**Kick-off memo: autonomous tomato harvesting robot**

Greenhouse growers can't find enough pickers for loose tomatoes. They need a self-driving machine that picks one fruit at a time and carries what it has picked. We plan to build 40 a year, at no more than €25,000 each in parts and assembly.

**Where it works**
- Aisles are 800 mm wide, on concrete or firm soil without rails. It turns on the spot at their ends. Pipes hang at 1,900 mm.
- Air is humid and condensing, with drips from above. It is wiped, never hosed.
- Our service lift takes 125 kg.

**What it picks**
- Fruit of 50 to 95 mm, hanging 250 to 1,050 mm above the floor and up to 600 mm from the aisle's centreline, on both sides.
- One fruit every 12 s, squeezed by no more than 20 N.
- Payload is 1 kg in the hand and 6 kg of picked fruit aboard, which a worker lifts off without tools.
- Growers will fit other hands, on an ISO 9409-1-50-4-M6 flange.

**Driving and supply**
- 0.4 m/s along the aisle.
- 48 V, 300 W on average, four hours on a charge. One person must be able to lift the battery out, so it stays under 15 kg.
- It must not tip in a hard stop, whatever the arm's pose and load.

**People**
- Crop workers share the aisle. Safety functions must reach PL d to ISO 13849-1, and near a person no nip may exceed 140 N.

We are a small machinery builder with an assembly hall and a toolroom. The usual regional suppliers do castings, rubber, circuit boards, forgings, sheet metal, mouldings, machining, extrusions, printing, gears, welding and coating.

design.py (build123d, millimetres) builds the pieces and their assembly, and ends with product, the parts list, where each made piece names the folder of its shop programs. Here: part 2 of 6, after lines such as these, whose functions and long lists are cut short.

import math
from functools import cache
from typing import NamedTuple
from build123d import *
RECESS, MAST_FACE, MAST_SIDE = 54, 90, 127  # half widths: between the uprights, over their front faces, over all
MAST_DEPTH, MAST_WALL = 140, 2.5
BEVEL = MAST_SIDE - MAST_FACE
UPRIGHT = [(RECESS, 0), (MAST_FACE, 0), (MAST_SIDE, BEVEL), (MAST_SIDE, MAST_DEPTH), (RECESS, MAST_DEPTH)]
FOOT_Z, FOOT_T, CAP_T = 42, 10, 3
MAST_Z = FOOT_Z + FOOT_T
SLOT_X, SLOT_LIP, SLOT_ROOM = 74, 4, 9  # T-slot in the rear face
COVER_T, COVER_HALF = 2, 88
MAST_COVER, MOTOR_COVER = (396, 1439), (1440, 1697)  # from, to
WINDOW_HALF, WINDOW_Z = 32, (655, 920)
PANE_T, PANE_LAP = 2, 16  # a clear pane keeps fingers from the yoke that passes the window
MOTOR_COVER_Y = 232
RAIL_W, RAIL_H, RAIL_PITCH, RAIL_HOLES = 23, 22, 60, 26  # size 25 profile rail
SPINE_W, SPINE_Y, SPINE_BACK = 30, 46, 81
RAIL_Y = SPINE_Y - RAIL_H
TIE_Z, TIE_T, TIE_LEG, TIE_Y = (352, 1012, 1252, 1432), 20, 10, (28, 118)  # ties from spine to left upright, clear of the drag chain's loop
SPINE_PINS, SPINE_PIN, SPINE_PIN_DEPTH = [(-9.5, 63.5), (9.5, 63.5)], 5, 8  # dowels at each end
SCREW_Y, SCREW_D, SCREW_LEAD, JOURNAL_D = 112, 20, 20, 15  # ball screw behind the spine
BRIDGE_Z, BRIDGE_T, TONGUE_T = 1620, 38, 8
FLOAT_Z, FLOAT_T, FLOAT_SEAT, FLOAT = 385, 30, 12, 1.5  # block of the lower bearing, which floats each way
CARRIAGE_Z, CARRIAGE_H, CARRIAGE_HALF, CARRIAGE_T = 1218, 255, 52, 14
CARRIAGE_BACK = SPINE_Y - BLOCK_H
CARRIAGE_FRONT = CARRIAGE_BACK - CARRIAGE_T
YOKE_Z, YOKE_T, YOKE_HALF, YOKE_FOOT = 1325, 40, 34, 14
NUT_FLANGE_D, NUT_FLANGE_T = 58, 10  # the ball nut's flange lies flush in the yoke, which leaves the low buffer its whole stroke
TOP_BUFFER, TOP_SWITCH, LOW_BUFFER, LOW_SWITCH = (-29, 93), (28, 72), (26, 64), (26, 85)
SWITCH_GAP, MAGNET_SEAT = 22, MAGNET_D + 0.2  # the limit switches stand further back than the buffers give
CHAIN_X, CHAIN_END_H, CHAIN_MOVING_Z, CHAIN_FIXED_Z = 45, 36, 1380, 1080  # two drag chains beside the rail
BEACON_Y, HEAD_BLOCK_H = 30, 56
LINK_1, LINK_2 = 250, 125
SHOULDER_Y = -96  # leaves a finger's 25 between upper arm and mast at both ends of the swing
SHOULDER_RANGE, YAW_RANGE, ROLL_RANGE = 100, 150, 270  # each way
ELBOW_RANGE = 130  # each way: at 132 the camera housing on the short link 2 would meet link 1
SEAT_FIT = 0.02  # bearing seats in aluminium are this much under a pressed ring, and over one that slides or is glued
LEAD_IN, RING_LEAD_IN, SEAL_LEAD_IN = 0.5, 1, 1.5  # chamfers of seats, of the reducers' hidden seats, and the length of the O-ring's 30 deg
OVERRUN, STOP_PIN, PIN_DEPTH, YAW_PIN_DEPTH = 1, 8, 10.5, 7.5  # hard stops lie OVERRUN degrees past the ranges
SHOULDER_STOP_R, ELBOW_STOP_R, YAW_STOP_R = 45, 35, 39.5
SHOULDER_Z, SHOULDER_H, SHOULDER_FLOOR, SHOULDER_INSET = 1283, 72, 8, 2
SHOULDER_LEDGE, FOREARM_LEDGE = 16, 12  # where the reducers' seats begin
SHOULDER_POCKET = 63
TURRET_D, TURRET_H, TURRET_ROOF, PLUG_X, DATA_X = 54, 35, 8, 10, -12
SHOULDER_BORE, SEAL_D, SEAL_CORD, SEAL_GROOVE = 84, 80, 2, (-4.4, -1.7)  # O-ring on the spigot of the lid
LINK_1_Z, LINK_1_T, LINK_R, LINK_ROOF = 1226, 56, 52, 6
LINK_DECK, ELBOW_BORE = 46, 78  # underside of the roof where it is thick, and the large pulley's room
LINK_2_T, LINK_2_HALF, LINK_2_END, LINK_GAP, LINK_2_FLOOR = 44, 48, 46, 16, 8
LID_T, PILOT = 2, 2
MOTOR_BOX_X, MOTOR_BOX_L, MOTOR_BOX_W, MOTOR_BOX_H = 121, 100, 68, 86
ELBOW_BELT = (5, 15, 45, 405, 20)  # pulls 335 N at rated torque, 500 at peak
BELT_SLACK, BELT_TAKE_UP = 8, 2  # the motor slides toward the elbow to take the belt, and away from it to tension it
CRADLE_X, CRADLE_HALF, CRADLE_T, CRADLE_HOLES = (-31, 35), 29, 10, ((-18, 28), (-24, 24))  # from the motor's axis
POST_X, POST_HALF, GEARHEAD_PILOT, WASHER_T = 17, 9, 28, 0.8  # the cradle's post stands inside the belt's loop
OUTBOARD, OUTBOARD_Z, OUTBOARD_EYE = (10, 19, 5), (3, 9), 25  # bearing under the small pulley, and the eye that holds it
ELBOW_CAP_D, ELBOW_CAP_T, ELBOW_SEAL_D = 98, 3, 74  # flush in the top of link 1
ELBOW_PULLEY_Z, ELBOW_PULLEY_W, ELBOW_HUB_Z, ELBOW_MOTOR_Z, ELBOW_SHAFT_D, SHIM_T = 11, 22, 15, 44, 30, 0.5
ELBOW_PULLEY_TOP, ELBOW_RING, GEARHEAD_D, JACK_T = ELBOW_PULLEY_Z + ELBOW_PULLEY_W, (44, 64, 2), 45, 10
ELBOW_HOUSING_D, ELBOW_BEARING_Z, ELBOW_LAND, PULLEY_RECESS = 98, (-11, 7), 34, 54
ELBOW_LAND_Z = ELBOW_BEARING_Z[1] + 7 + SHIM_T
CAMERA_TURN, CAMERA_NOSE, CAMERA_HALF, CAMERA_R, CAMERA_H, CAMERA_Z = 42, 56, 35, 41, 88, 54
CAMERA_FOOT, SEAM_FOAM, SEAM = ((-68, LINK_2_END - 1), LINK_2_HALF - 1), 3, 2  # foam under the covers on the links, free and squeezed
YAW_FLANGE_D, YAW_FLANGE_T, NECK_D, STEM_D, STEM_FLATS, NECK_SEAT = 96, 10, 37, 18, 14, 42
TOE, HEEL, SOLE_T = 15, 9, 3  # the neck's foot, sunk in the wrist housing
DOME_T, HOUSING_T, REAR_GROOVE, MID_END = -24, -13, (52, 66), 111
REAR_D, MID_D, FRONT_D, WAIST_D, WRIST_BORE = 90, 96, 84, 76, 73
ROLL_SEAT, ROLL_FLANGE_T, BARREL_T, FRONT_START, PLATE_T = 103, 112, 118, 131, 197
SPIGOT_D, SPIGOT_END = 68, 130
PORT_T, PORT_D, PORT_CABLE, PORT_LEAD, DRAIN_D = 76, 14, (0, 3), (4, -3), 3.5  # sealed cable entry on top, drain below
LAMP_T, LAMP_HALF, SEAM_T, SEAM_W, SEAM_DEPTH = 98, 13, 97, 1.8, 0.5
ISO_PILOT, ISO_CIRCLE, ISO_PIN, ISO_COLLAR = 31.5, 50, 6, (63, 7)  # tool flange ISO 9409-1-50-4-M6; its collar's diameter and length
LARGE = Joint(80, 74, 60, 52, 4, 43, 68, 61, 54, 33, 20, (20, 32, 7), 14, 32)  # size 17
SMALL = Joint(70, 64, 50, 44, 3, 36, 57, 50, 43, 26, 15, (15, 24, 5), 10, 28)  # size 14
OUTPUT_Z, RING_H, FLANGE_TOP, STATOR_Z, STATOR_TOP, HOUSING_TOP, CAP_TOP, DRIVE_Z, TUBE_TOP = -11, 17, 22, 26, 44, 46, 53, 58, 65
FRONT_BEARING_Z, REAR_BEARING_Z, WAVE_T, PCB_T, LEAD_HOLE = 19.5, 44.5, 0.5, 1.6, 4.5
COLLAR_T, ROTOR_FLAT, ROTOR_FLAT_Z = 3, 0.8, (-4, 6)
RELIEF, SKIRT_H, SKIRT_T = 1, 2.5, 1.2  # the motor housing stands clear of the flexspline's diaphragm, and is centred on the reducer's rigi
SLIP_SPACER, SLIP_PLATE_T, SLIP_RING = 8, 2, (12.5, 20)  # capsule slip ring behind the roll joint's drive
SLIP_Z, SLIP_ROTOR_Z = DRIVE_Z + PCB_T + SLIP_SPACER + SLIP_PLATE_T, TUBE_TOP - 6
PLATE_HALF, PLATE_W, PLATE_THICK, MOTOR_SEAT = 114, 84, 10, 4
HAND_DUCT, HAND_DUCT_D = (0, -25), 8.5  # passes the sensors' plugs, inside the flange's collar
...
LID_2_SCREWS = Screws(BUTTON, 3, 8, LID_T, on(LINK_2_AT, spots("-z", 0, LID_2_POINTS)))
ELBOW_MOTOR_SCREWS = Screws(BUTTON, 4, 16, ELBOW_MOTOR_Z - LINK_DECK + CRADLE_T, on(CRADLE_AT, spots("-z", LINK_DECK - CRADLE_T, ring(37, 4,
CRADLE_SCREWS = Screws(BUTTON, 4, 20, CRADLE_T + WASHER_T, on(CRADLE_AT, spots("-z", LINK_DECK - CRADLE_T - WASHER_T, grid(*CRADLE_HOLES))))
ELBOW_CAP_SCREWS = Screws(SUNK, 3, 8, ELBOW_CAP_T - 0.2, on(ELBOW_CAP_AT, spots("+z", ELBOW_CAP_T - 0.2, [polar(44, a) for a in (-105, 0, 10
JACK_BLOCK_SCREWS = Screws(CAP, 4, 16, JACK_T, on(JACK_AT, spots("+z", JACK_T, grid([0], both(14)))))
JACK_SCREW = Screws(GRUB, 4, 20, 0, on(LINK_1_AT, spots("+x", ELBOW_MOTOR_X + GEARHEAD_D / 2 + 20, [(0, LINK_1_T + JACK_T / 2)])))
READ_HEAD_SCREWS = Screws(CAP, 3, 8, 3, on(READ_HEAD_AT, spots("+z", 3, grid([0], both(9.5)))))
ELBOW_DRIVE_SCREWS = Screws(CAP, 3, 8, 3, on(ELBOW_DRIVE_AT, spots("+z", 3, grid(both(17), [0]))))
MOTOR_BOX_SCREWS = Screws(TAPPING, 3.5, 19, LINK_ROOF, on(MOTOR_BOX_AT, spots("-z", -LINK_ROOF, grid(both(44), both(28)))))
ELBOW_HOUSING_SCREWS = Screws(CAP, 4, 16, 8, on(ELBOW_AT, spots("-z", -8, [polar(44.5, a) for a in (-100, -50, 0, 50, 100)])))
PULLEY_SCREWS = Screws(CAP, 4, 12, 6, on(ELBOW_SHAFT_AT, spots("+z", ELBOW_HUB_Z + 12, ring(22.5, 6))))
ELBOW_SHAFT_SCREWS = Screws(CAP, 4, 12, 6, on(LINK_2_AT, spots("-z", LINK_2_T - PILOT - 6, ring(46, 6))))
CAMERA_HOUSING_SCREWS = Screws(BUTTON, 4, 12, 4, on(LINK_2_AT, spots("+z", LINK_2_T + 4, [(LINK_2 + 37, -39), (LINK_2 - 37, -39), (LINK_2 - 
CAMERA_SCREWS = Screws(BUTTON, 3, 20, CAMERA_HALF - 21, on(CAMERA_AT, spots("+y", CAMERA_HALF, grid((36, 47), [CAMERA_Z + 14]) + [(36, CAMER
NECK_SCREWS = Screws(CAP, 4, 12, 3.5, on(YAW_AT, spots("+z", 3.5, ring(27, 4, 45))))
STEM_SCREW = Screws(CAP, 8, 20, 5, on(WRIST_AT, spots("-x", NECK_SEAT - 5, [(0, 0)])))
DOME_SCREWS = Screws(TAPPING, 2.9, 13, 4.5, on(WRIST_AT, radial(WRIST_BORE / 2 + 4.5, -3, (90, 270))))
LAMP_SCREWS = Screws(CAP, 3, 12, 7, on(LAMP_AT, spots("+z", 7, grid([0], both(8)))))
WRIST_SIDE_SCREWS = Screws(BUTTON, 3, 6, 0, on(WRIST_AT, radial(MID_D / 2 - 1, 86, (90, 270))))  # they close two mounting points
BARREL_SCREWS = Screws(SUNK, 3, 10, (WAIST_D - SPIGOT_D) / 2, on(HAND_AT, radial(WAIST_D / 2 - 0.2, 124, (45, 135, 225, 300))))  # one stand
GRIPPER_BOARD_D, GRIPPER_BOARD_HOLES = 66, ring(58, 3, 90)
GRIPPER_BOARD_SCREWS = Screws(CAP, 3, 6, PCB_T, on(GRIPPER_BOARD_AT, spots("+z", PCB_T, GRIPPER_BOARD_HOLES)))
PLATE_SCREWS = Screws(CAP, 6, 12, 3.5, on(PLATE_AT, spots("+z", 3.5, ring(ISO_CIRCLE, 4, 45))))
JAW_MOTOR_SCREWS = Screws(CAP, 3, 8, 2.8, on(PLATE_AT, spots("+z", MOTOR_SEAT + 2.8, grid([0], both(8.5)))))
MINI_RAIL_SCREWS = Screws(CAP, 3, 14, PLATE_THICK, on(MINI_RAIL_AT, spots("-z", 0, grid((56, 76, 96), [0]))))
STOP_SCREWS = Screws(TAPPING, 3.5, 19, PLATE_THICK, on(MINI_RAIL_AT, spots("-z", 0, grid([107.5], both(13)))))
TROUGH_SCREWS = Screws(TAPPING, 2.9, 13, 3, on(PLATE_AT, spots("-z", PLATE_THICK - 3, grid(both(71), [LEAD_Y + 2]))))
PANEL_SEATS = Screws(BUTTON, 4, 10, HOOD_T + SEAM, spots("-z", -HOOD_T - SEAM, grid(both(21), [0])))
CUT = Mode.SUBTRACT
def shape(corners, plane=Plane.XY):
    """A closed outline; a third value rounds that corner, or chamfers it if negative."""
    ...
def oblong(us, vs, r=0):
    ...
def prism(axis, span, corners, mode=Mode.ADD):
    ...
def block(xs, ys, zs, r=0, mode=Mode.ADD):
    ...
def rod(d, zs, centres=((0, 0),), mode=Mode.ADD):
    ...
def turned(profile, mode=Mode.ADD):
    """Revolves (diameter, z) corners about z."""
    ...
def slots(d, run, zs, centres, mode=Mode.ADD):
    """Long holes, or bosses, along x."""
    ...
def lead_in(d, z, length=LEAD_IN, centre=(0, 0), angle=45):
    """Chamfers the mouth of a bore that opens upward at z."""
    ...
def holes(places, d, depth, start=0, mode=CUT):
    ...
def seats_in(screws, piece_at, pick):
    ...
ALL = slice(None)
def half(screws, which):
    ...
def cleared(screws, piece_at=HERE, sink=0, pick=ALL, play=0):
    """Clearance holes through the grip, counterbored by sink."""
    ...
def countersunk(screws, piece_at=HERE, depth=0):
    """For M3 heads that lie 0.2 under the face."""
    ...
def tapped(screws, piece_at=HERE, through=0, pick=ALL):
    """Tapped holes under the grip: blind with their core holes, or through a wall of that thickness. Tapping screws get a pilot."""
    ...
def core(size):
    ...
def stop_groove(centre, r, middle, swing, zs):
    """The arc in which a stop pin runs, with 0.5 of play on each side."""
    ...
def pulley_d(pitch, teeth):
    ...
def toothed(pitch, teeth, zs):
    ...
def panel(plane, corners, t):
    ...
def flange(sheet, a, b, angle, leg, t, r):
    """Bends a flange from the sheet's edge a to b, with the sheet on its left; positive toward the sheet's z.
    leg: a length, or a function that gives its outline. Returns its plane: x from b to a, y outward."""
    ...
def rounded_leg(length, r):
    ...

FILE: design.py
def upright_cap(way):
    inner = RECESS + MAST_WALL + 0.3
    with BuildPart() as piece:
        prism("z", (-CAP_T, 0), toward(way, [(*c, 1) for c in UPRIGHT]))
        prism("z", (-36, -CAP_T), toward(way, oblong((66, 87), (MAST_WALL, 15.5))))  # takes the two screws
        prism("z", (-11, -CAP_T), toward(way, oblong((inner, inner + 3), (24, 84))))
        prism("z", (-11, -CAP_T), toward(way, oblong((MAST_SIDE - MAST_WALL - 3.3, MAST_SIDE - MAST_WALL - 0.3), (54, 122))))
        tapped(CAP_SCREWS, CAP_AT, 13, half(CAP_SCREWS, int(way > 0)))
    return piece.part


def make_left_upright_cap():
    return upright_cap(-1)


def make_right_upright_cap():
    return upright_cap(1)


def make_foot_plate():
    with BuildPart() as piece:
        prism("z", (0, FOOT_T), mirrored([(RECESS, RAIL_Y, 5), *[(*c, 1) for c in UPRIGHT[:4]]]))
        block(both(44), (96, 126), (0, FOOT_T), 10, CUT)  # lets leaves and water out
        for way in (-1, 1):  # and drains the uprights
            prism("z", (0, FOOT_T), toward(way, oblong((68, 112), (50, 116), 10)), CUT)
        rod(SPINE_PIN + 0.02, (0, FOOT_T), SPINE_PINS, CUT)
        cleared(PORT_SCREWS, FOOT_AT)
        cleared(SPINE_FOOT_SCREWS, FOOT_AT)
        tapped(RAIL_END_SCREWS, FOOT_AT)
    return piece.part


def make_rail_end_plate():
    with BuildPart() as piece:
        prism("y", (RAIL_Y - 3, RAIL_Y), oblong(both(26), (0, 18), 4))
        cleared(RAIL_END_SCREWS, FOOT_AT)
    return piece.part


def make_spine():
    """Carries the rail against a shoulder. It is dowelled at both ends and tied to the left upright; the nut yoke passes on its right."""
    w, back, length = SPINE_W / 2, SPINE_BACK - SPINE_Y, BRIDGE_Z - MAST_Z
    with BuildPart() as piece:
        prism("z", (0, length), [(-w, -2), (-RAIL_W / 2, -2), (-RAIL_W / 2, 0), (w, 0), (w, back), (-w, back)])
        for screws in (RAIL_SCREWS, SPINE_FOOT_SCREWS, SPINE_HEAD_SCREWS, FLOAT_SCREWS):
            tapped(screws, RAIL_AT)
        cleared(TIE_SPINE_SCREWS, RAIL_AT, SPINE_W - TIE_SPINE_SCREWS.grip)
        for zs in ((0, SPINE_PIN_DEPTH), (length - SPINE_PIN_DEPTH, length)):
            rod(SPINE_PIN - 0.02, zs, [(x, y - SPINE_Y) for x, y in SPINE_PINS], CUT)
    return piece.part


def make_spine_tie():
    """Its long leg bears on the upright's wall near both stiff corners."""
    leg, side, first = TIE_LEG - RECESS, -SPINE_W / 2, slice(2)
    with BuildPart() as piece:
        prism("z", both(TIE_T / 2), [(-RECESS, TIE_Y[0]), (leg, TIE_Y[0]), (leg, SPINE_Y, 5.5), (side, SPINE_Y), (side, SPINE_BACK), (leg, SPINE_BACK, 5.5), (leg, TIE_Y[1]), (-RECESS, TIE_Y[1])])
        cleared(TIE_WALL_SCREWS, TIE_AT[0], pick=first)
        tapped(TIE_SPINE_SCREWS, TIE_AT[0], pick=first)
    return piece.part


def make_bridge():
    """Joins the uprights at the top, holds the screw's fixed bearings and the lift motor, and closes the belt's room from below."""
    motor = (0, LIFT_MOTOR_Y)
    with BuildPart() as piece:
        prism("z", (0, BRIDGE_T), mirrored([(RECESS, SPINE_Y), (RECESS, MAST_DEPTH - 12), (RECESS - 4, MAST_DEPTH - 2, 11), (RECESS - 4, LIFT_MOTOR_Y + 34, 6)]))
        block(both(RECESS), (MAST_DEPTH + 12, MOTOR_COVER_Y), (0, BRIDGE_T - TONGUE_T), mode=CUT)
        rod(27, (0, BRIDGE_T), [(0, SCREW_Y)], CUT)
        rod(32, (BRIDGE_T - 18, BRIDGE_T), [(0, SCREW_Y)], CUT)
        rod(58, (BRIDGE_T - 0.3, BRIDGE_T), [(0, SCREW_Y)], CUT)  # the retainer bears on the rings alone
        lead_in(32, BRIDGE_T - 0.3, centre=(0, SCREW_Y))
        rod(SPINE_PIN + 0.02, (0, SPINE_PIN_DEPTH + 2), SPINE_PINS, CUT)
        with BuildSketch(Plane.XY.offset(BRIDGE_T)):  # slots that tension the belt
            with Locations(motor):
                SlotCenterToCenter(3, 50.2, 90)
            with Locations(*ring(70, 4, 45, motor)):
                SlotCenterToCenter(3, CLEARANCE[5], 90)
        extrude(amount=-TONGUE_T, mode=CUT)
        cleared(SPINE_HEAD_SCREWS, BRIDGE_AT, BRIDGE_T - SPINE_HEAD_SCREWS.grip)
        for screws in (BRIDGE_SCREWS, HEAD_BLOCK_SCREWS, RETAINER_SCREWS):
            tapped(screws, BRIDGE_AT)
        rod(8, (0, BRIDGE_T), [TOP_BUFFER, TOP_SWITCH], CUT)
        rod(11, (16, BRIDGE_T), [TOP_BUFFER], CUT)
        rod(11, (0, BRIDGE_T - 16), [TOP_SWITCH], CUT)
    return piece.part


def make_head_block():
    """Closes the rail's top end and carries the beacon."""
    with BuildPart() as piece:
        prism("y", (SPINE_Y - 10, SPINE_Y), mirrored([(43, 0, 4), (43, BRIDGE_T, 4), (22, BRIDGE_T, 8.5), (22, HEAD_BLOCK_H)]))  # inside corners take the cutter
        block(both(22), (BEACON_Y - 16, SPINE_Y), (0, HEAD_BLOCK_H))
        cleared(HEAD_BLOCK_SCREWS, BRIDGE_AT)
        rod(12, (HEAD_BLOCK_H - 11, HEAD_BLOCK_H), [(0, BEACON_Y)], CUT)  # M12 x 1
        rod(11, (HEAD_BLOCK_H - 22, HEAD_BLOCK_H), [(0, BEACON_Y)], CUT)
        holes(spots("+y", SPINE_Y, [(0, HEAD_BLOCK_H - 14.5)]), 6.5, SPINE_Y - BEACON_Y)
    return piece.part


def make_retainer():
    with BuildPart() as piece:
        rod(56, (0, 3))
        rod(28, (0, 3), mode=CUT)
        cleared(RETAINER_SCREWS, RETAINER_AT)
    return piece.part


def make_float_block():
    """Straddles the spine, against its left side."""
    w, front, back, left, right, notch = 35, -56, 28, -SPINE_W / 2, SPINE_W / 2 + 1, SPINE_BACK + 7 - SCREW_Y
    with BuildPart() as piece:
        prism("z", (0, FLOAT_T), [(right, front), (w, front), (w, back, 8), (-w, back, 8), (-w, front), (left, front), (left, notch, 6.5), (right, notch, 6.5)])
        rod(28, (0, FLOAT_T), mode=CUT)
        rod(32 + SEAT_FIT, (FLOAT_T - FLOAT_SEAT, FLOAT_T), mode=CUT)
        lead_in(32 + SEAT_FIT, FLOAT_T)
        tapped(LOW_RETAINER_SCREWS, FLOAT_AT)
        cleared(FLOAT_SCREWS, FLOAT_AT, 10)
        rod(6, (FLOAT_T - 12, FLOAT_T), [(LOW_BUFFER[0], LOW_BUFFER[1] - SCREW_Y)], CUT)
        rod(core(6), (FLOAT_T - 15, FLOAT_T), [(LOW_BUFFER[0], LOW_BUFFER[1] - SCREW_Y)], CUT)
        rod(8, (FLOAT_T - 16, FLOAT_T), [(LOW_SWITCH[0], LOW_SWITCH[1] - SCREW_Y)], CUT)
        rod(11, (0, FLOAT_T - 16), [(LOW_SWITCH[0], LOW_SWITCH[1] - SCREW_Y)], CUT)
    return piece.part


def make_yoke():
    """Reaches from the carriage round the spine's right side to the ball nut; its open side passes the ties."""
    w, front, back, arm, seat = YOKE_HALF, CARRIAGE_BACK - SCREW_Y, 24, SPINE_W / 2 + 3, SPINE_BACK + 6 - SCREW_Y
    with BuildPart() as piece:
        prism("z", (0, YOKE_T), [(-w, front), (w, front), (w, back, 8), (-w, back, 8), (-w, seat), (arm, seat, 6.5), (arm, front + YOKE_FOOT, 6.5), (-w, front + YOKE_FOOT)])
        rod(36.2, (0, YOKE_T), mode=CUT)
        rod(NUT_FLANGE_D + 1, (0, NUT_FLANGE_T), mode=CUT)
        rod(MAGNET_SEAT, (0, 3), [(LOW_SWITCH[0], LOW_SWITCH[1] - SCREW_Y)], CUT)
        tapped(NUT_SCREWS, YOKE_AT)
        tapped(YOKE_SCREWS, YOKE_AT, YOKE_FOOT, half(YOKE_SCREWS, 0))
        tapped(YOKE_SCREWS, YOKE_AT, pick=half(YOKE_SCREWS, 1))
    return piece.part


def make_carriage():
    seat, notch = SHOULDER_Z - CARRIAGE_Z, CHAIN_MOVING_Z + CHAIN_END_H + 6 - CARRIAGE_Z
    w = CARRIAGE_HALF
    with BuildPart() as piece:
        prism("y", (CARRIAGE_FRONT, CARRIAGE_BACK), [(-w, 0, 4), (w, 0, 4), (w, notch), (w - 18, notch, 8.5), (w - 18, notch + 30, 8.5), (w, notch + 30), (w, CARRIAGE_H), (-w, CARRIAGE_H)])
        block(both(w), (CARRIAGE_FRONT, CARRIAGE_FRONT + SHOULDER_INSET), (seat, seat + SHOULDER_H + 6), mode=CUT)  # the shoulder stands on its ledge
        cleared(BLOCK_SCREWS, CARRIAGE_AT, CARRIAGE_T - BLOCK_SCREWS.grip)
        cleared(YOKE_SCREWS, CARRIAGE_AT, 8.5)
        cleared(SHOULDER_SCREWS, CARRIAGE_AT, 6.5)
        cleared(CHAIN_MOVING_SCREWS, CARRIAGE_AT, 8)
        tapped(FLAG_SCREWS, CARRIAGE_AT)
        tapped(STRIP_SCREWS, CARRIAGE_AT)
    return piece.part


def make_switch_flag():
    """Tops the carriage and carries the magnet for the upper limit switch."""
    x, y = TOP_SWITCH
    with BuildPart() as piece:
        prism("z", (0, 3), [(-CARRIAGE_HALF, -13, 3), (CARRIAGE_HALF, -13, 3), (CARRIAGE_HALF, 8, 3), (x + 9, 8, 3), (x + 9, y + 9, 3), (x - 9, y + 9, 3), (x - 9, 8, 3), (-CARRIAGE_HALF, 8, 3)])
        cleared(FLAG_SCREWS, FLAG_AT)
        rod(MAGNET_SEAT, (0, 3), [TOP_SWITCH], CUT)
    return piece.part


def make_rub_strip():
    """Guards the carriage's face where the data cable's loop may swing against it."""
    with BuildPart() as piece:
        prism("y", (-3, 0), oblong(both(5), both(29), 2))
        cleared(STRIP_SCREWS, STRIP_AT)
    return piece.part


def make_mast_cover():
    """Closes the back of the mast; notched for the tray brackets."""
    low, high = (z + gap - MAST_COVER[0] for z, gap in zip(BRACKET_Z, (-1, 1)))
    edge = [(COVER_HALF, 0), (COVER_HALF, low), (SLOT_X - 15, low), (SLOT_X - 15, high), (COVER_HALF, high), (COVER_HALF, MAST_COVER[1] - MAST_COVER[0])]
    with BuildPart() as piece:
        prism("y", (0, COVER_T), mirrored([(*corner, 3) for corner in edge]))
        prism("y", (0, COVER_T), oblong(both(WINDOW_HALF), [z - MAST_COVER[0] for z in WINDOW_Z], 3), CUT)
        for screws in (MAST_COVER_SCREWS, CHAIN_FIXED_SCREWS, placed(PANEL_SEATS, MAST_STOP_AT)):
            cleared(screws, MAST_COVER_AT)
        holes([MAST_COVER_AT.inverse() * MAST_STOP_AT], PANEL_HOLE, COVER_T, SEAM)
        holes(seats_in(PANE_SCREWS, MAST_COVER_AT, ALL), CLINCH_HOLE, COVER_T, PANE_T)
    return piece.part


def make_window_pane():
    with BuildPart() as piece:
        prism("y", (0, PANE_T), oblong(both(WINDOW_HALF + PANE_LAP), both((WINDOW_Z[1] - WINDOW_Z[0]) / 2 + PANE_LAP), 6))
        cleared(PANE_SCREWS, PANE_AT, play=0.7)  # room to grow in the heat
    return piece.part


def make_motor_cover():
    t, height, depth, w = COVER_T, MOTOR_COVER[1] - MOTOR_COVER[0], MOTOR_COVER_Y - MAST_DEPTH, RECESS - 2 * COVER_T
    back, low, high, reach = Plane.XZ.offset(-depth), 2 * t, height - 2 * t, depth + 70
    with BuildPart() as piece:
        panel(back, oblong(both(w), (low, high)), t)
        for a, b in (((w, low + t), (w, high - t)), ((-w, high - t), (-w, low + t))):
            side = flange(back, a, b, 90, depth - 4 * t, t, t)
            flange(side, (high - low - 2 * t, depth - 4 * t), (0, depth - 4 * t), -90, rounded_leg(COVER_HALF - RECESS - t, 3), t, t)
        lid = flange(back, (w - t, high), (t - w, high), 90, reach, t, t)
        guard = lambda _, n: [(0, 0), (n, 0), (n, 33, 2), (n - 8, 33, 2), (n - 8, 27, 2), (8, 27, 2), (8, 33, 2), (0, 33, 2)]  # a push on the lid sets its two feet on the bridge
        flange(lid, (2 * (w - t), reach), (0, reach), 90, guard, t, t)
        flange(back, (t - w, low), (w - t, low), 90, depth - 2 * t - 0.5, t, t)
        cleared(MOTOR_COVER_SCREWS, MOTOR_COVER_AT)
        with BuildSketch(back):  # vents
            with Locations(*grid([0], range(70, 171, 14))):
                SlotOverall(56, 5)
        extrude(amount=t, mode=CUT)
    return piece.part


def head_box(way, size):
    """Printed housing on the upright's bevel; its slanted face takes a stereo camera with lamp."""
    reach, zs = size[0] - MAST_SIDE, (size[1] - HEAD_Z, size[2] - HEAD_Z)
    w, inner, index = HEAD_WALL, 1 - BEVEL, int(way < 0)
    skew, camera = w * math.tan(math.radians(22.5)), HEAD_AT[way].inverse() * HEAD_CAMERA_AT[way]
    with BuildPart() as piece:
        prism("z", zs, toward(way, [(inner, 0.6), (inner, HEAD_FRONT, 1.5), (reach - HEAD_SLANT, HEAD_FRONT), (reach, HEAD_FRONT + HEAD_SLANT), (reach, HEAD_BACK - 30, 3),
                                    (reach - 30, HEAD_BACK, 3), (0, HEAD_BACK), (0, BEVEL - 0.4)]))
        prism("z", (zs[0] + w, zs[1] - w), toward(way, [(inner + w, 0.6 - skew), (inner + w, HEAD_FRONT + w), (reach - HEAD_SLANT - skew, HEAD_FRONT + w), (reach - w, HEAD_FRONT + HEAD_SLANT + skew),
                                                        (reach - w, HEAD_BACK - 30 - skew), (reach - 30 - skew, HEAD_BACK - w), (w, HEAD_BACK - w), (w, BEVEL - 0.4 - skew)]), CUT)
        holes(seats_in(HEAD_CAMERA_SCREWS, HEAD_AT[way], half(HEAD_CAMERA_SCREWS, 1 - index)), 7.5, 12, HEAD_CAMERA_SCREWS.grip, Mode.ADD)
        with BuildSketch(Plane(camera)):
            RectangleRounded(118, 34, 3)
        extrude(amount=-14, mode=CUT)
        tapped(HEAD_CAMERA_SCREWS, HEAD_AT[way], 12, half(HEAD_CAMERA_SCREWS, 1 - index))
        cleared(HEAD_SCREWS, HEAD_AT[way], pick=half(HEAD_SCREWS, index))
        holes(seats_in(HEAD_SCREWS, HEAD_AT[way], half(HEAD_SCREWS, index)), 9, reach - 10, -reach)  # for screw and key
        holes(spots("+x" if way > 0 else "-x", way * w, [(HEAD_DUCT[0], HEAD_DUCT[1] - HEAD_Z)]), 14, w)
        prism("y", (HEAD_FRONT, HEAD_FRONT + w), toward(way, oblong((inner + 8, reach - HEAD_SLANT - 9), (-8, 42), 4)), CUT)  # to plug the camera in
        holes(seats_in(HEAD_COVER_SCREWS[way], HEAD_AT[way], ALL), 7.5, 12, HEAD_COVER_T, Mode.ADD)
        tapped(HEAD_COVER_SCREWS[way], HEAD_AT[way])
        if way < 0:
            holes([HEAD_AT[way].inverse() * VENT_AT], 6, w, HEAD_COVER_T)
    return piece.part


def make_left_head_box():
    return head_box(-1, HEAD_LEFT)


def make_right_head_box():
    return head_box(1, HEAD_RIGHT)


def head_box_cover(way, size):
    with BuildPart() as piece:
        prism("y", (-HEAD_COVER_T, 0), toward(way, oblong((MAST_FACE + 2.5, size[0] - HEAD_SLANT - 1), (size[1] + 1, size[2] - 1), 2)))
        cleared(HEAD_COVER_SCREWS[way], HEAD_COVER_AT)
        if way < 0:
            holes([HEAD_COVER_AT.inverse() * VENT_AT], 6, HEAD_COVER_T)
    return piece.part


def make_head_box_cover():
    return head_box_cover(-1, HEAD_LEFT)


def make_right_head_box_cover():
    return head_box_cover(1, HEAD_RIGHT)


def make_sensor_gasket():
    """Seals the cable hole and presses the sensor into its block."""
    with BuildPart() as piece:
        block(both(15.5), both(25.5), (0, FOAM_T), 2)
        rod(14, (0, FOAM_T), mode=CUT)
    return piece.part


def make_side_block():
    """Holds an ultrasonic sensor that measures to the row."""
    out, length, height = SIDE_BLOCK
    with BuildPart() as piece:
        block(both(length / 2), both(height / 2), (0, out), 2)
        block(both(16.3), both(26.3), (0, out - 4), mode=CUT)
        rod(18.6, (0, out), mode=CUT)
        cleared(SIDE_BLOCK_SCREWS, SIDE_BLOCK_PLACES[0], out - SIDE_BLOCK_SCREWS.grip, half(SIDE_BLOCK_SCREWS, 0))
    return piece.part


def make_tray():
    t = TRAY_T
    w, l, wall = TRAY[0] / 2 - 2 * t, TRAY[1] / 2 - 2 * t, TRAY[2] - 2 * t
    flare = 2 * t - 0.5
    flared = lambda _, n: [(0, 0), (n, 0), (n + flare, flare), (n + flare, wall), (-flare, wall), (-flare, flare)]  # open seams at the corners
    with BuildPart() as piece:
        panel(Plane.XY, oblong(both(w), both(l)), t)
        for a, b in (((w, t - l), (w, l - t)), ((w - t, l), (t - w, l)), ((-w, l - t), (-w, t - l)), ((t - w, -l), (w - t, -l))):
            flange(Plane.XY, a, b, 90, flared, t, t)
        for seat in STUD_SEATS:  # keyholes: it lifts off its studs by hand
            with BuildSketch(Plane(seat)):
                with Locations((0, -TRAY_LIFT / 2 - 0.25)):
                    SlotCenterToCenter(TRAY_LIFT, STUD_D + 0.5, 90)
                with Locations((0, -TRAY_LIFT - 0.25)):
                    Circle(6.5)
            extrude(amount=t, mode=CUT)
    return piece.part


def make_tray_liner():
    with BuildPart() as piece:
        block(both(TRAY[0] / 2 - 2 * TRAY_T), both(TRAY[1] / 2 - 2 * TRAY_T), (0, LINER_T), 3)
    return piece.part

def make_tray_bar():
    with BuildPart() as piece:
        prism("x", (-TRAY[0] / 2 - BAR_T, -TRAY[0] / 2), oblong(both(BAR_HALF), BAR_Z, 6))
        for y in both(74):
            prism("x", both(TRAY[0]), oblong(both(32, y), both(9, sum(BAR_Z) / 2), 8), CUT)
        holes(STUD_SEATS, 5, BAR_T)  # M5
        holes([TRAY_SWITCH_SEAT], TRAY_SWITCH[0], BAR_T, BRACKET_T)  # M12 x 1
        tapped(TRAY_SCREWS, TRAY_AT[1], BAR_T, half(TRAY_SCREWS, 1))
    return piece.part


def tray_bracket(way):
    t, top, drop = BRACKET_T, BRACKET_Z[1] - BRACKET_Z[0], -16
    edge = TRAY_X - TRAY[0] / 2 - BAR_T - SLOT_X - 2 * t
    face = Plane.XZ.offset(-t)
    with BuildPart() as piece:
        panel(face, toward(way, [(-14, 0, 3), (22, 0, 3), (56, drop, 3), (edge, drop), (edge, top), (-14, top, 3)]), t)
        ends = [(way * edge, drop), (way * edge, top)][::way]
        outline = lambda _, n: [(u if way > 0 else n - u, *rest) for u, *rest in [(0, 0), (n, 0), (n, 86, 3), (n - 50, 86, 3), (0, 28, 3)]]
        flange(face, *ends, -90, outline, t, t)
        cleared(BRACKET_SCREWS, BRACKET_AT[way], pick=half(BRACKET_SCREWS, int(way > 0)))
        cleared(TRAY_SCREWS, BRACKET_AT[way], pick=half(TRAY_SCREWS, int(way > 0)))
        cleared(TRAY_CLIP_SCREWS, BRACKET_AT[way], pick=half(TRAY_CLIP_SCREWS, int(way > 0)))
        holes([BRACKET_AT[way].inverse() * TRAY_AT[way > 0] * TRAY_SWITCH_SEAT], TRAY_SWITCH[0] + 1, t)
    return piece.part


def make_left_tray_bracket():
    return tray_bracket(-1)


def make_right_tray_bracket():
    return tray_bracket(1)


# ---------------------------------------------------------------- Strain wave joints
def motor_housing(joint):
    """Touches the reducer on its rigid rim alone. The front bearing, already pressed on its shaft, slides into its seat and is glued."""
    seat, pilot, skirt, relief = joint.bearing[1] + SEAT_FIT, joint.ring + SEAT_FIT, joint.ring + 2 * SKIRT_T, joint.output + 2
    with BuildPart() as piece:
        turned([(seat - 3, RING_H + RELIEF), (relief, RING_H + RELIEF), (relief, RING_H), (pilot, RING_H), (pilot, RING_H - SKIRT_H, -0.3), (skirt, RING_H - SKIRT_H, -0.3), (skirt, FLANGE_TOP),
                (joint.body, FLANGE_TOP), (joint.body, HOUSING_TOP), (joint.stator + 0.04, HOUSING_TOP, -0.5), (joint.stator + 0.04, STATOR_Z), (joint.stator - 4, STATOR_Z),
                (joint.stator - 4, STATOR_Z - 1), (seat, STATOR_Z - 1, -0.4), (seat, FRONT_BEARING_Z), (seat - 3, FRONT_BEARING_Z)])
        cleared(ring_screws(joint))
        tapped(cap_screws(joint))
    return piece.part


def lead_radius(joint):
    return (joint.stator + joint.bearing[1]) / 4


def motor_cap(joint):
    """The rear bearing slides in its seat, against a wave washer."""
    seat, top = joint.bearing[1] + SEAT_FIT, REAR_BEARING_Z + joint.bearing[2] + WAVE_T
    with BuildPart() as piece:
        turned([(seat, REAR_BEARING_Z, -0.4), (joint.stator, REAR_BEARING_Z, -0.3), (joint.stator, HOUSING_TOP), (joint.body, HOUSING_TOP), (joint.body, CAP_TOP, -0.3),
                (seat - 3, CAP_TOP), (seat - 3, top), (seat, top)])
        cleared(cap_screws(joint))
        rod(LEAD_HOLE, (REAR_BEARING_Z, CAP_TOP), [(0, lead_radius(joint))], CUT)
    return piece.part


def rotor_shaft(joint):
    d, bore, low = joint.shaft + 0.01, joint.tube + 1, FRONT_BEARING_Z + joint.bearing[2]
    with BuildPart() as piece:
        turned([(bore, -4), (d, -4, -0.5), (d, low), (joint.shaft + 3, low), (joint.shaft + 3, REAR_BEARING_Z), (d, REAR_BEARING_Z), (d, DRIVE_Z - 1, -0.5), (bore, DRIVE_Z - 1)])
        block(both(d), (joint.shaft / 2 - ROTOR_FLAT, d), ROTOR_FLAT_Z, mode=CUT)  # drives the wave generator
    return piece.part


def cable_tube(joint):
    """Turns with the output, in whose face its collar is piloted and screwed: keeps the cables off the rotor shaft and carries the output encoder's ring."""
    d, bore, collar = joint.tube, joint.tube - 2, OUTPUT_Z + COLLAR_T
    with BuildPart() as piece:
        turned([(bore, OUTPUT_Z, -1), (joint.collar, OUTPUT_Z), (joint.collar, collar, -0.3), (d, collar), (d, TUBE_TOP, -0.3), (bore, TUBE_TOP, -0.3)])
        countersunk(collar_screws(joint))
    return piece.part


def make_shoulder_motor_housing():
    return motor_housing(LARGE)


def make_wrist_motor_housing():
    return motor_housing(SMALL)


def make_shoulder_motor_cap():
    return motor_cap(LARGE)


def make_wrist_motor_cap():
    return motor_cap(SMALL)


def make_shoulder_rotor_shaft():
    return rotor_shaft(LARGE)


def make_wrist_rotor_shaft():
    return rotor_shaft(SMALL)


def make_shoulder_cable_tube():
    return cable_tube(LARGE)


def make_wrist_cable_tube():
    return cable_tube(SMALL)


def make_slip_ring_plate():
    """A cross on four spacers; the drive's plugs stay free between its arms."""
    zs = SLIP_Z - SLIP_PLATE_T, SLIP_Z
    with BuildPart() as piece:
        with BuildSketch(Plane.XY.offset(zs[0])):
            Circle(14)
            for angle in both(45):
                SlotCenterToCenter(SMALL.cap_circle, 8, angle)
            fillet([v for v in vertices() if abs(math.hypot(v.X, v.Y) - 14) < 0.01 and min(abs(v.X), abs(v.Y)) > 1], 2)
        extrude(amount=SLIP_PLATE_T)
        rod(8.5, zs, mode=CUT)
        cleared(SLIP_PLATE_SCREWS)
        tapped(SLIP_RING_SCREWS, through=SLIP_PLATE_T)
    return piece.part


# ---------------------------------------------------------------- Arm
def make_shoulder_housing():
    back = CARRIAGE_FRONT + SHOULDER_INSET - SHOULDER_Y
    with BuildPart() as piece:
        rod(2 * LINK_R, (0, SHOULDER_H))
        block(both(LINK_R), (0, back), (0, SHOULDER_H))
        rod(SHOULDER_BORE, (SHOULDER_LEDGE, SHOULDER_H), mode=CUT)
        lead_in(SHOULDER_BORE, SHOULDER_H, SEAL_LEAD_IN, angle=30)
        rod(LARGE.ring + 0.04, (SHOULDER_FLOOR, SHOULDER_H), mode=CUT)
        lead_in(LARGE.ring + 0.04, SHOULDER_LEDGE, RING_LEAD_IN)
        rod(LARGE.output + 2, (0, SHOULDER_FLOOR), mode=CUT)
        block(both(35), (53, back - 5), (0, SHOULDER_POCKET), 8.5, CUT)
        stop_groove((0, 0), SHOULDER_STOP_R, 90, SHOULDER_RANGE, (0, 5))
        tapped(RING_SCREWS["Shoulder"], SHOULDER_AT, SHOULDER_FLOOR)
        tapped(SHOULDER_SCREWS, SHOULDER_AT)
        tapped(TURRET_SCREWS, SHOULDER_AT)
    return piece.part


def make_turret():
    """Lid of the shoulder, where the arm's cables go in; its spigot squeezes the O-ring by a fifth."""
    spigot, floor, (low, high) = SHOULDER_BORE - 0.15, SHOULDER_BORE - 1.6 * SEAL_CORD, SEAL_GROOVE
    with BuildPart() as piece:
        turned([(TURRET_D - 6, 0), (74, 0), (74, -6), (spigot, -6, -0.5), (spigot, low), (floor, low), (floor, high), (spigot, high), (spigot, 0), (2 * LINK_R, 0), (2 * LINK_R, 4, -1),
                (TURRET_D, 4), (TURRET_D, TURRET_H, -2), (0, TURRET_H), (0, TURRET_H - TURRET_ROOF), (TURRET_D - 6, TURRET_H - TURRET_ROOF)])
        cleared(TURRET_SCREWS, TURRET_AT)
        rod(12, (TURRET_H - TURRET_ROOF, TURRET_H), [(PLUG_X, 0), (DATA_X, 0)], CUT)  # M12 x 1.5
    return piece.part


def link_1_lid_outline(gap):
    with BuildSketch() as outline:
        Circle(LINK_R - 2 - gap)
        with Locations(((LINK_1 - 49.5 - gap) / 2, 0)):
            Rectangle(LINK_1 - 49.5 - gap, 2 * (LINK_R - 2 - gap))
        fillet(outline.vertices().group_by(Axis.X)[-1], 5.5 - gap)
    return outline.sketch


def make_link_1():
    room, neck, roof, elbow = LINK_R - 4, ELBOW_BORE / 2, LINK_1_T - LINK_ROOF, (LINK_1, 0)
    with BuildPart() as piece:
        with BuildSketch():
            with Locations((LINK_1 / 2, 0)):
                SlotCenterToCenter(LINK_1, 2 * LINK_R)
        extrude(amount=LINK_1_T)
        with BuildSketch():
            Circle(room)
            Polygon((0, -room), (192, -room), (192, -neck), (LINK_1, -neck), (LINK_1, neck), (192, neck), (192, room), (0, room), align=None)
            with Locations(elbow):
                Circle(neck)
            with Locations(*LID_1_POINTS):
                Circle(6, mode=CUT)
            fillet([v for v in vertices() if any(abs(math.dist((v.X, v.Y), p) - 6) < 0.01 for p in LID_1_POINTS) and math.dist((v.X, abs(v.Y)), (192, neck)) > 0.1 and abs(v.Y) > 1], 8.5)
        extrude(amount=LINK_DECK, mode=CUT)
        for xs in ((36, 90), (159, 196)):  # the roof stays thick under shoulder and motor, and round the cap
            block(xs, both(35), (LINK_DECK, roof), 8.5, CUT)
        rod(ELBOW_BORE, (0, LINK_1_T), [elbow], CUT)
        rod(ELBOW_CAP_D + 0.4, (LINK_1_T - ELBOW_CAP_T, LINK_1_T), [elbow], CUT)
        lead_in(ELBOW_BORE, LINK_1_T - ELBOW_CAP_T, SEAL_LEAD_IN, elbow, 30)
        extrude(link_1_lid_outline(0), LID_T, (0, 0, 1), mode=CUT)
        rod(LARGE.output + 0.04, (LINK_1_T - PILOT, LINK_1_T), mode=CUT)
        lead_in(LARGE.output + 0.04, LINK_1_T)
        rod(22, (0, LINK_1_T), mode=CUT)
        slots(GEARHEAD_D + 2.5, BELT_SLACK + BELT_TAKE_UP, (0, LINK_1_T), [(ELBOW_MOTOR_X + (BELT_SLACK - BELT_TAKE_UP) / 2, 0)], CUT)
        rod(9, (roof, LINK_1_T), [(MOTOR_BOX_X - 39, 12)], CUT)
        rod(STOP_PIN - 0.02, (LINK_1_T - PIN_DEPTH, LINK_1_T), [(-SHOULDER_STOP_R, 0)], CUT)
        cleared(OUTPUT_SCREWS["Shoulder"], LINK_1_AT)
        cleared(MOTOR_BOX_SCREWS, LINK_1_AT)
        tapped(ELBOW_DRIVE_SCREWS, LINK_1_AT, LINK_ROOF)
        tapped(JACK_BLOCK_SCREWS, LINK_1_AT, LINK_ROOF)
        tapped(CRADLE_SCREWS, LINK_1_AT, LINK_1_T - LINK_DECK)
        tapped(ELBOW_CAP_SCREWS, LINK_1_AT)
        tapped(ELBOW_HOUSING_SCREWS, LINK_1_AT)
        tapped(LID_1_SCREWS, LINK_1_AT)
    return piece.part


def make_link_1_lid():
    """Two horns follow the elbow's housing and close the belt's room beside it; the lid comes off downward, past the housing."""
    gap = 0.3
    with BuildPart() as piece:
        with BuildSketch():
            add(link_1_lid_outline(gap))
            Rectangle(LINK_1, ELBOW_BORE - 2 * gap, align=(Align.MIN, Align.CENTER))
            with Locations((LINK_1, 0)):
                Circle(ELBOW_HOUSING_D / 2 + gap, mode=CUT)
            fillet(vertices().group_by(Axis.X)[-1], 1)
        extrude(amount=LID_T)
        cleared(LID_1_SCREWS, LINK_1_AT)
    return piece.part


def make_elbow_cap():
    """Carries the read head. With it off, the belt lifts over the large pulley and the joint stays together; its spigot squeezes the O-ring by a fifth."""
    spigot, floor, foot, (low, high) = ELBOW_BORE - 0.15, ELBOW_BORE - 1.6 * SEAL_CORD, LINK_DECK + ELBOW_CAP_T - LINK_1_T, SEAL_GROOVE
    with BuildPart() as piece:
        turned([(0, foot), (spigot, foot, -0.5), (spigot, low), (floor, low), (floor, high), (spigot, high), (spigot, 0), (ELBOW_CAP_D, 0, -0.3), (ELBOW_CAP_D, ELBOW_CAP_T, -0.3), (0, ELBOW_CAP_T)])
        countersunk(ELBOW_CAP_SCREWS, ELBOW_CAP_AT)
        tapped(READ_HEAD_SCREWS, ELBOW_CAP_AT)
    return piece.part


def make_cradle():
    """Slides with the elbow's motor, and holds its shaft beyond the pulley: of the belt's 500 N at peak the gearhead takes 210, at its face. The outer ring floats in the eye."""
    plate, (low, high) = LINK_DECK - CRADLE_T, OUTBOARD_Z
    with BuildPart() as piece:
        with BuildSketch(Plane.XY.offset(low)):
            Circle(OUTBOARD_EYE / 2)
            Rectangle(CRADLE_X[1], 2 * POST_HALF, align=(Align.MIN, Align.CENTER))
            fillet([v for v in vertices() if 0 < v.X < POST_X], 8.5)
        extrude(amount=high - low)
        block((POST_X, CRADLE_X[1]), both(POST_HALF), (high, plate))
        block(CRADLE_X, both(CRADLE_HALF), (plate, LINK_DECK), 3)
        rod(GEARHEAD_D + 0.5, (ELBOW_MOTOR_Z, LINK_DECK), mode=CUT)
        for d, zs in ((GEARHEAD_PILOT, (plate, ELBOW_MOTOR_Z)), (OUTBOARD[1], OUTBOARD_Z)):
            rod(d + SEAT_FIT, zs, mode=CUT)
            lead_in(d + SEAT_FIT, zs[1])
        slots(CLEARANCE[4], BELT_SLACK + BELT_TAKE_UP, (plate, LINK_DECK), [(x - (BELT_SLACK - BELT_TAKE_UP) / 2, y) for x, y in grid(*CRADLE_HOLES)], CUT)
        cleared(ELBOW_MOTOR_SCREWS, CRADLE_AT)
    return piece.part


def make_jack_block():
    """Its set screw pushes the elbow's motor away from the joint."""
    with BuildPart() as piece:
        block(both(5), both(19), (0, JACK_T), 2)
        cleared(JACK_BLOCK_SCREWS, JACK_AT)
        holes(spots("+x", 5, [(0, JACK_T / 2)]), JACK_SCREW.size, 10)
    return piece.part


def make_motor_box():
    """Stands on four feet, so that its walls squeeze the gasket by a third."""
    l, w, seats = MOTOR_BOX_L / 2, MOTOR_BOX_W / 2, seats_in(MOTOR_BOX_SCREWS, MOTOR_BOX_AT, ALL)
    with BuildPart() as piece:
        block(both(l), both(w), (SEAM, MOTOR_BOX_H), 2)
        chamfer(faces().sort_by(Axis.Z)[-1].edges(), 1)
        block(both(l - 2.5), both(w - 2.5), (0, MOTOR_BOX_H - 2.5), mode=CUT)
        holes(seats, 9, 20 - SEAM, LINK_ROOF + SEAM, Mode.ADD)
        holes(seats, 6.5, SEAM, LINK_ROOF, Mode.ADD)
        tapped(MOTOR_BOX_SCREWS, MOTOR_BOX_AT, 20)
    return piece.part


def make_motor_box_gasket():
    l, w = MOTOR_BOX_L / 2, MOTOR_BOX_W / 2
    with BuildPart() as piece:
        block(both(l), both(w), (0, SEAM_FOAM), 2)
        block(both(l - 2.7), both(w - 2.7), (0, SEAM_FOAM), 3, CUT)
    return piece.part


def make_elbow_housing():
    (low, high), seat = ELBOW_BEARING_Z, 42 - SEAT_FIT
    with BuildPart() as piece:
        turned([(58, 2 - LINK_GAP), (ELBOW_HOUSING_D, 2 - LINK_GAP, -0.5), (ELBOW_HOUSING_D, 0), (ELBOW_BORE - 0.1, 0), (ELBOW_BORE - 0.1, 3, -0.5), (52, 3), (52, high + 7, -0.5), (seat, high + 7, -0.4), (seat, high), (38.5, high),
                (38.5, low + 7), (seat, low + 7), (seat, low, -0.4), (58, low)])
        stop_groove((0, 0), ELBOW_STOP_R, 0, ELBOW_RANGE, (2 - LINK_GAP, 6 - LINK_GAP))
        cleared(ELBOW_HOUSING_SCREWS, ELBOW_AT, LINK_GAP - 2 - ELBOW_HOUSING_SCREWS.grip)
    return piece.part


def make_elbow_shaft():
    """Hollow; the pulley seats on its end, and a shim under the pulley's hub sets the preload of the two bearings."""
    foot, d, top = -LINK_GAP - PILOT, ELBOW_SHAFT_D - 0.01, ELBOW_HUB_Z + 6
    with BuildPart() as piece:
        turned([(15, foot, -1), (56, foot, -0.5), (56, foot + 6), (ELBOW_LAND, foot + 6), (ELBOW_LAND, ELBOW_BEARING_Z[0]), (d, ELBOW_BEARING_Z[0]), (d, top, -0.5), (15, top, -0.5)])
        tapped(ELBOW_SHAFT_SCREWS, ELBOW_SHAFT_AT, 6)
        tapped(PULLEY_SCREWS, ELBOW_SHAFT_AT)
    return piece.part


def make_elbow_pulley():
    """Turned from GT3 5M pulley bar. Its land bears on the shim, its spigot centres the encoder's ring, and its screws lie in a well under the cables."""
    (pitch, _, teeth, *_), z, top, land = ELBOW_BELT, ELBOW_HUB_Z, ELBOW_PULLEY_TOP + ELBOW_RING[2], ELBOW_LAND_Z
    rim, seat = pulley_d(pitch, teeth) + 1, ELBOW_SHAFT_D + 0.01
    with BuildPart() as piece:
        toothed(pitch, teeth, (ELBOW_PULLEY_Z, top))
        turned([(15, z + 6, -0.5), (seat, z + 6), (seat, land, -0.4), (ELBOW_LAND, land), (ELBOW_LAND, z), (PULLEY_RECESS, z), (PULLEY_RECESS, ELBOW_PULLEY_Z), (rim, ELBOW_PULLEY_Z),
                (rim, ELBOW_PULLEY_TOP, -1.5), (ELBOW_RING[0], ELBOW_PULLEY_TOP), (ELBOW_RING[0], top, -0.3), (31, top, -0.5), (31, z + 12), (15, z + 12, -0.3)], Mode.INTERSECT)
        cleared(PULLEY_SCREWS, ELBOW_SHAFT_AT)
    return piece.part


def link_2_lid_outline(gap):
    return oblong((2 + gap - LINK_2_END, 79 - gap), both(LINK_2_HALF - 2 - gap), 5.5 - gap)


def make_link_2():
    tip, roof, wall = (LINK_2, 0), LINK_2_T - PILOT - 6, LINK_2_HALF - 4
    with BuildPart() as piece:
        block((-LINK_2_END, LINK_2 + LINK_2_END), both(LINK_2_HALF), (0, LINK_2_T), 5)
        side = [(-42, 35, 6.5), (-33, 35, 2), (-33, wall, 6.5), (66, wall, 6.5), (66, 35, 2), (75, 35, 6.5)]
        prism("z", (0, roof), side + [(x, -y, r) for x, y, r in reversed(side)], CUT)
        prism("z", (0, LID_T), link_2_lid_outline(0), CUT)
        rod(56.04, (LINK_2_T - PILOT, LINK_2_T), mode=CUT)
        lead_in(56.04, LINK_2_T)
        rod(22, (0, LINK_2_T), mode=CUT)
        rod(SMALL.ring + 6, (FOREARM_LEDGE, LINK_2_T), [tip], CUT)
        rod(SMALL.ring + 0.04, (LINK_2_FLOOR, LINK_2_T), [tip], CUT)
        lead_in(SMALL.ring + 0.04, FOREARM_LEDGE, RING_LEAD_IN, tip)
        rod(SMALL.output + 2, (0, LINK_2_FLOOR), [tip], CUT)
        block((66, LINK_2 - 20), both(12), (FOREARM_LEDGE, LINK_2_T), 6.5, CUT)  # cable way from pocket to pocket
        stop_groove(tip, YAW_STOP_R, 0, YAW_RANGE, (0, 4))
        rod(15, (roof - 6, roof), [(ELBOW_STOP_R, 0)])
        rod(STOP_PIN - 0.02, (LINK_2_T - PIN_DEPTH, LINK_2_T), [(ELBOW_STOP_R, 0)], CUT)
        cleared(ELBOW_SHAFT_SCREWS, LINK_2_AT)
        tapped(RING_SCREWS["Yaw"], LINK_2_AT, LINK_2_FLOOR)
        tapped(LID_2_SCREWS, LINK_2_AT)
        tapped(CAMERA_HOUSING_SCREWS, LINK_2_AT)
    return piece.part


def make_link_2_lid():
    with BuildPart() as piece:
        prism("z", (0, LID_T), link_2_lid_outline(0.3))
        cleared(LID_2_SCREWS, LINK_2_AT)
    return piece.part


def camera_foot(inset):
    (back, front), side = CAMERA_FOOT
    return oblong((back + inset, front - inset), both(side - inset), 5 - inset)


def make_camera_gasket():
    with BuildPart() as piece:
        prism("z", (0, SEAM_FOAM), camera_foot(0))
        prism("z", (0, SEAM_FOAM), camera_foot(3), CUT)
    return piece.part


def make_camera_housing():
    """Printed: a drum over the yaw motor, and a nose for the depth camera that is turned toward the row."""
    nose, w, top, low = CAMERA_NOSE, CAMERA_HALF, CAMERA_H, 2 * CAMERA_Z - CAMERA_H
    link = Plane.XY.rotated((0, 0, -CAMERA_TURN))
    with BuildPart() as piece:
        extrude(shape(camera_foot(3.2), link), SEAM, (0, 0, 1))  # leaves a rebate for the gasket
        extrude(shape(camera_foot(0), link.offset(SEAM)), 4 - SEAM, (0, 0, 1))
        turned([(0, 0), (2 * CAMERA_R, 0), (2 * CAMERA_R, top, -3), (0, top)])
        prism("x", (-8, nose), oblong(both(w), (low, top), -4))
        chamfer(faces().filter_by(Plane.YZ).sort_by(Axis.X)[-1].edges(), 2.5)
        prism("y", both(w - 6), [(0, 4), (40, 4), (nose - 8, low), (0, low)])
        block((0, 50), both(w + 4), (low + 8, top - 30), -3)  # cheeks
        rod(2 * CAMERA_R - 5, (0, top - 2.5), mode=CUT)
        block((0, nose - 2.5), both(21.3), both(21.3, CAMERA_Z), mode=CUT)
        block((nose - 2.5, nose), both(20), both(20, CAMERA_Z), mode=CUT)
        block((nose - 1.5, nose), both(24.3), both(24.3, CAMERA_Z), mode=CUT)  # seat of the window
        cleared(CAMERA_SCREWS, CAMERA_AT, 4)
        cleared(CAMERA_HOUSING_SCREWS, CAMERA_AT)
    return piece.part


def make_yaw_flange():
    t = YAW_FLANGE_T
    with BuildPart() as piece:
        turned([(16.04, 0, -0.4), (YAW_FLANGE_D, 0, -2), (YAW_FLANGE_D, t, -0.5), (SMALL.output + 0.04, t, -0.4), (SMALL.output + 0.04, t - PILOT), (16.04, t - PILOT)])
        cleared(OUTPUT_SCREWS["Yaw"], YAW_AT, 3.5)
        cleared(NECK_SCREWS, YAW_AT, t - PILOT - NECK_SCREWS.grip)
        rod(STOP_PIN - 0.02, (t - YAW_PIN_DEPTH, t), [(YAW_STOP_R, 0)], CUT)
    return piece.part


def make_neck():
    foot = NECK_SEAT - NECK_DROP
    with BuildPart() as piece:
        turned([(0, foot), (2 * TOE, foot), (2 * TOE, foot + SOLE_T), (STEM_D, foot + SOLE_T), (STEM_D, foot + 5), (NECK_D, foot + 15, 12), (NECK_D, 0), (16, 0), (16, 2, -0.4), (11, 2), (11, -14), (0, -14)])
        block((0, NECK_D), both(3.5), (-14, 2), mode=CUT)  # the wrist's cable leaves here
        for ys in ((STEM_FLATS / 2, STEM_D), (-STEM_D, -STEM_FLATS / 2)):
            block(both(STEM_D), ys, (foot, foot + 4), mode=CUT)
        block((-STEM_D, -HEEL), both(STEM_D), (foot, foot + 4), mode=CUT)
        tapped(NECK_SCREWS, YAW_AT)
        tapped(STEM_SCREW, YAW_AT)
    return piece.part


def make_wrist_housing():
    """Rear and middle barrel in one; the roll joint goes in from behind."""
    a, b = REAR_GROOVE
    with BuildPart() as piece:
        turned([(WRIST_BORE, HOUSING_T, -0.5), (REAR_D - 9, HOUSING_T), (REAR_D, HOUSING_T + 10), (REAR_D, a), (FRONT_D - 2, a), (FRONT_D - 2, b), (MID_D, b), (MID_D, MID_END, -2),
                (SMALL.output + 2, MID_END), (SMALL.output + 2, ROLL_SEAT), (SMALL.ring + 0.04, ROLL_SEAT), (SMALL.ring + 0.04, ROLL_SEAT - 4, -RING_LEAD_IN), (WRIST_BORE, ROLL_SEAT - 4)])
        prism("x", (NECK_SEAT, MID_D), [(-STEM_FLATS / 2 - 0.05, HOUSING_T), (STEM_FLATS / 2 + 0.05, HOUSING_T), (STEM_FLATS / 2 + 0.05, TOE + 1.5, 3.5), (-STEM_FLATS / 2 - 0.05, TOE + 1.5, 3.5)], CUT)  # clocks the neck
        block((MID_D / 2 - 1, MID_D), both(12), (b, MID_END), mode=CUT)  # the lamp's seat
        holes([WRIST_AT.inverse() * PORT_AT], PORT_D, 14)
        holes(spots("-x", -FRONT_D / 2, [(0, (a + b) / 2)]), DRAIN_D, 8)
        turned(oblong((MID_D - 2 * SEAM_DEPTH, MID_D + 2), (SEAM_T, SEAM_T + 1)), CUT)  # seams: one all round, one along each side
        for way in (-1, 1):
            prism("y", sorted((way * (MID_D / 2 - SEAM_DEPTH), way * MID_D)), oblong(both(SEAM_W / 2), (b - 2, SEAM_T + 1), 0.8), CUT)
        holes(seats_in(WRIST_SIDE_SCREWS, WRIST_AT, ALL), COUNTERBORE[3], 2, -2)
        tapped(WRIST_SIDE_SCREWS, WRIST_AT)
        cleared(STEM_SCREW, WRIST_AT, NECK_SEAT - STEM_SCREW.grip + REAR_D / 2)  # reached from below
        cleared(DOME_SCREWS._replace(grip=5), WRIST_AT, 4)
        tapped(RING_SCREWS["Roll"], WRIST_AT, MID_END - ROLL_SEAT)
        tapped(LAMP_SCREWS, WRIST_AT)
    return piece.part


def make_dome():
    with BuildPart() as piece:
        turned([(0, DOME_T), (44, DOME_T, 30), (REAR_D - 10, HOUSING_T - 2), (REAR_D - 10, HOUSING_T), (WRIST_BORE - 0.3, HOUSING_T), (WRIST_BORE - 0.3, 2, -0.6), (WRIST_BORE - 22, 2),
                (WRIST_BORE - 22, HOUSING_T - 4), (36, DOME_T + 3), (0, DOME_T + 3)])
        block(both(WRIST_BORE), both(12), (HOUSING_T + 4, 2), mode=CUT)  # passes the neck's screw
        tapped(DOME_SCREWS, WRIST_AT, 12)
    return piece.part


def make_roll_flange():
    face = ROLL_SEAT - OUTPUT_Z
    with BuildPart() as piece:
        turned([(14, face), (SMALL.output + 0.04, face), (SMALL.output + 0.04, ROLL_FLANGE_T, -0.4), (WAIST_D, ROLL_FLANGE_T, -0.5), (WAIST_D, BARREL_T), (SPIGOT_D - 0.04, BARREL_T),
                (SPIGOT_D - 0.04, SPIGOT_END, -0.5), (52, SPIGOT_END), (52, face + 4.5), (14, face + 4.5)])
        cleared(OUTPUT_SCREWS["Roll"], HAND_AT)
        tapped(GRIPPER_BOARD_SCREWS, HAND_AT)
        holes(seats_in(BARREL_SCREWS, HAND_AT, ALL), 3, 10, BARREL_SCREWS.grip - 0.5)
    return piece.part


def make_barrel():
    """Front barrel; its face is the tool flange."""
    wall, collar, shoulder = PLATE_T - 11, ISO_COLLAR[0] - 0.02, PLATE_T - ISO_COLLAR[1]
    with BuildPart() as piece:
        turned([(SPIGOT_D, BARREL_T, -0.5), (WAIST_D, BARREL_T), (WAIST_D, FRONT_START), (FRONT_D + 3, FRONT_START, -1), (FRONT_D + 3, FRONT_START + 6), (FRONT_D, FRONT_START + 7.5), (FRONT_D, shoulder, -1), (collar, shoulder), (collar, PLATE_T, -0.5),
                (ISO_PILOT, PLATE_T, -0.5), (ISO_PILOT, wall), (SPIGOT_D, wall)])
        tapped(PLATE_SCREWS, HAND_AT, PLATE_T - wall)
        rod(ISO_PIN - 0.02, (PLATE_T - 7, PLATE_T), [(0, ISO_CIRCLE / 2)], CUT)
        rod(HAND_DUCT_D, (wall, PLATE_T), [HAND_DUCT], CUT)
        countersunk(BARREL_SCREWS, HAND_AT, 5)
    return piece.part


def make_gripper_board():
    with BuildPart() as piece:
        rod(GRIPPER_BOARD_D, (0, PCB_T))
        rod(3.2, (0, PCB_T), GRIPPER_BOARD_HOLES, CUT)
        rod(9, (0, PCB_T), mode=CUT)
    return piece.part

# ---------------------------------------------------------------- Gripper
def make_gripper_plate():
    with BuildPart() as piece:
        block(both(PLATE_HALF), both(PLATE_W / 2), (0, PLATE_THICK), -12)
        rod(ISO_PILOT - 0.03, (-4, 0))
        rod(25.2, (-4, MOTOR_SEAT), mode=CUT)
        rod(7.02, (0, PLATE_THICK), mode=CUT)  # centres the motor's boss
        rod(HAND_DUCT_D, (0, PLATE_THICK), [HAND_DUCT], CUT)
        for way in (-1, 1):
            block(both(37, way * 61), both(1, way * 5.5), (PLATE_THICK, PLATE_THICK + RAIL_RIB_H))
        rod(ISO_PIN + 0.02, (0, PLATE_THICK), [(0, ISO_CIRCLE / 2)], CUT)
        for xs, ys in grid(((-98, -48), (48, 98)), ((-36, -12), (12, 36))):
            block(xs, ys, (0, PLATE_THICK - 3), 5.5, CUT)
        cleared(PLATE_SCREWS, PLATE_AT, PLATE_THICK - PLATE_SCREWS.grip)
        cleared(JAW_MOTOR_SCREWS, PLATE_AT, 3.2)
        cleared(MINI_RAIL_SCREWS, PLATE_AT)
        cleared(STOP_SCREWS, PLATE_AT)
        cleared(TROUGH_SCREWS, PLATE_AT)
    return piece.part
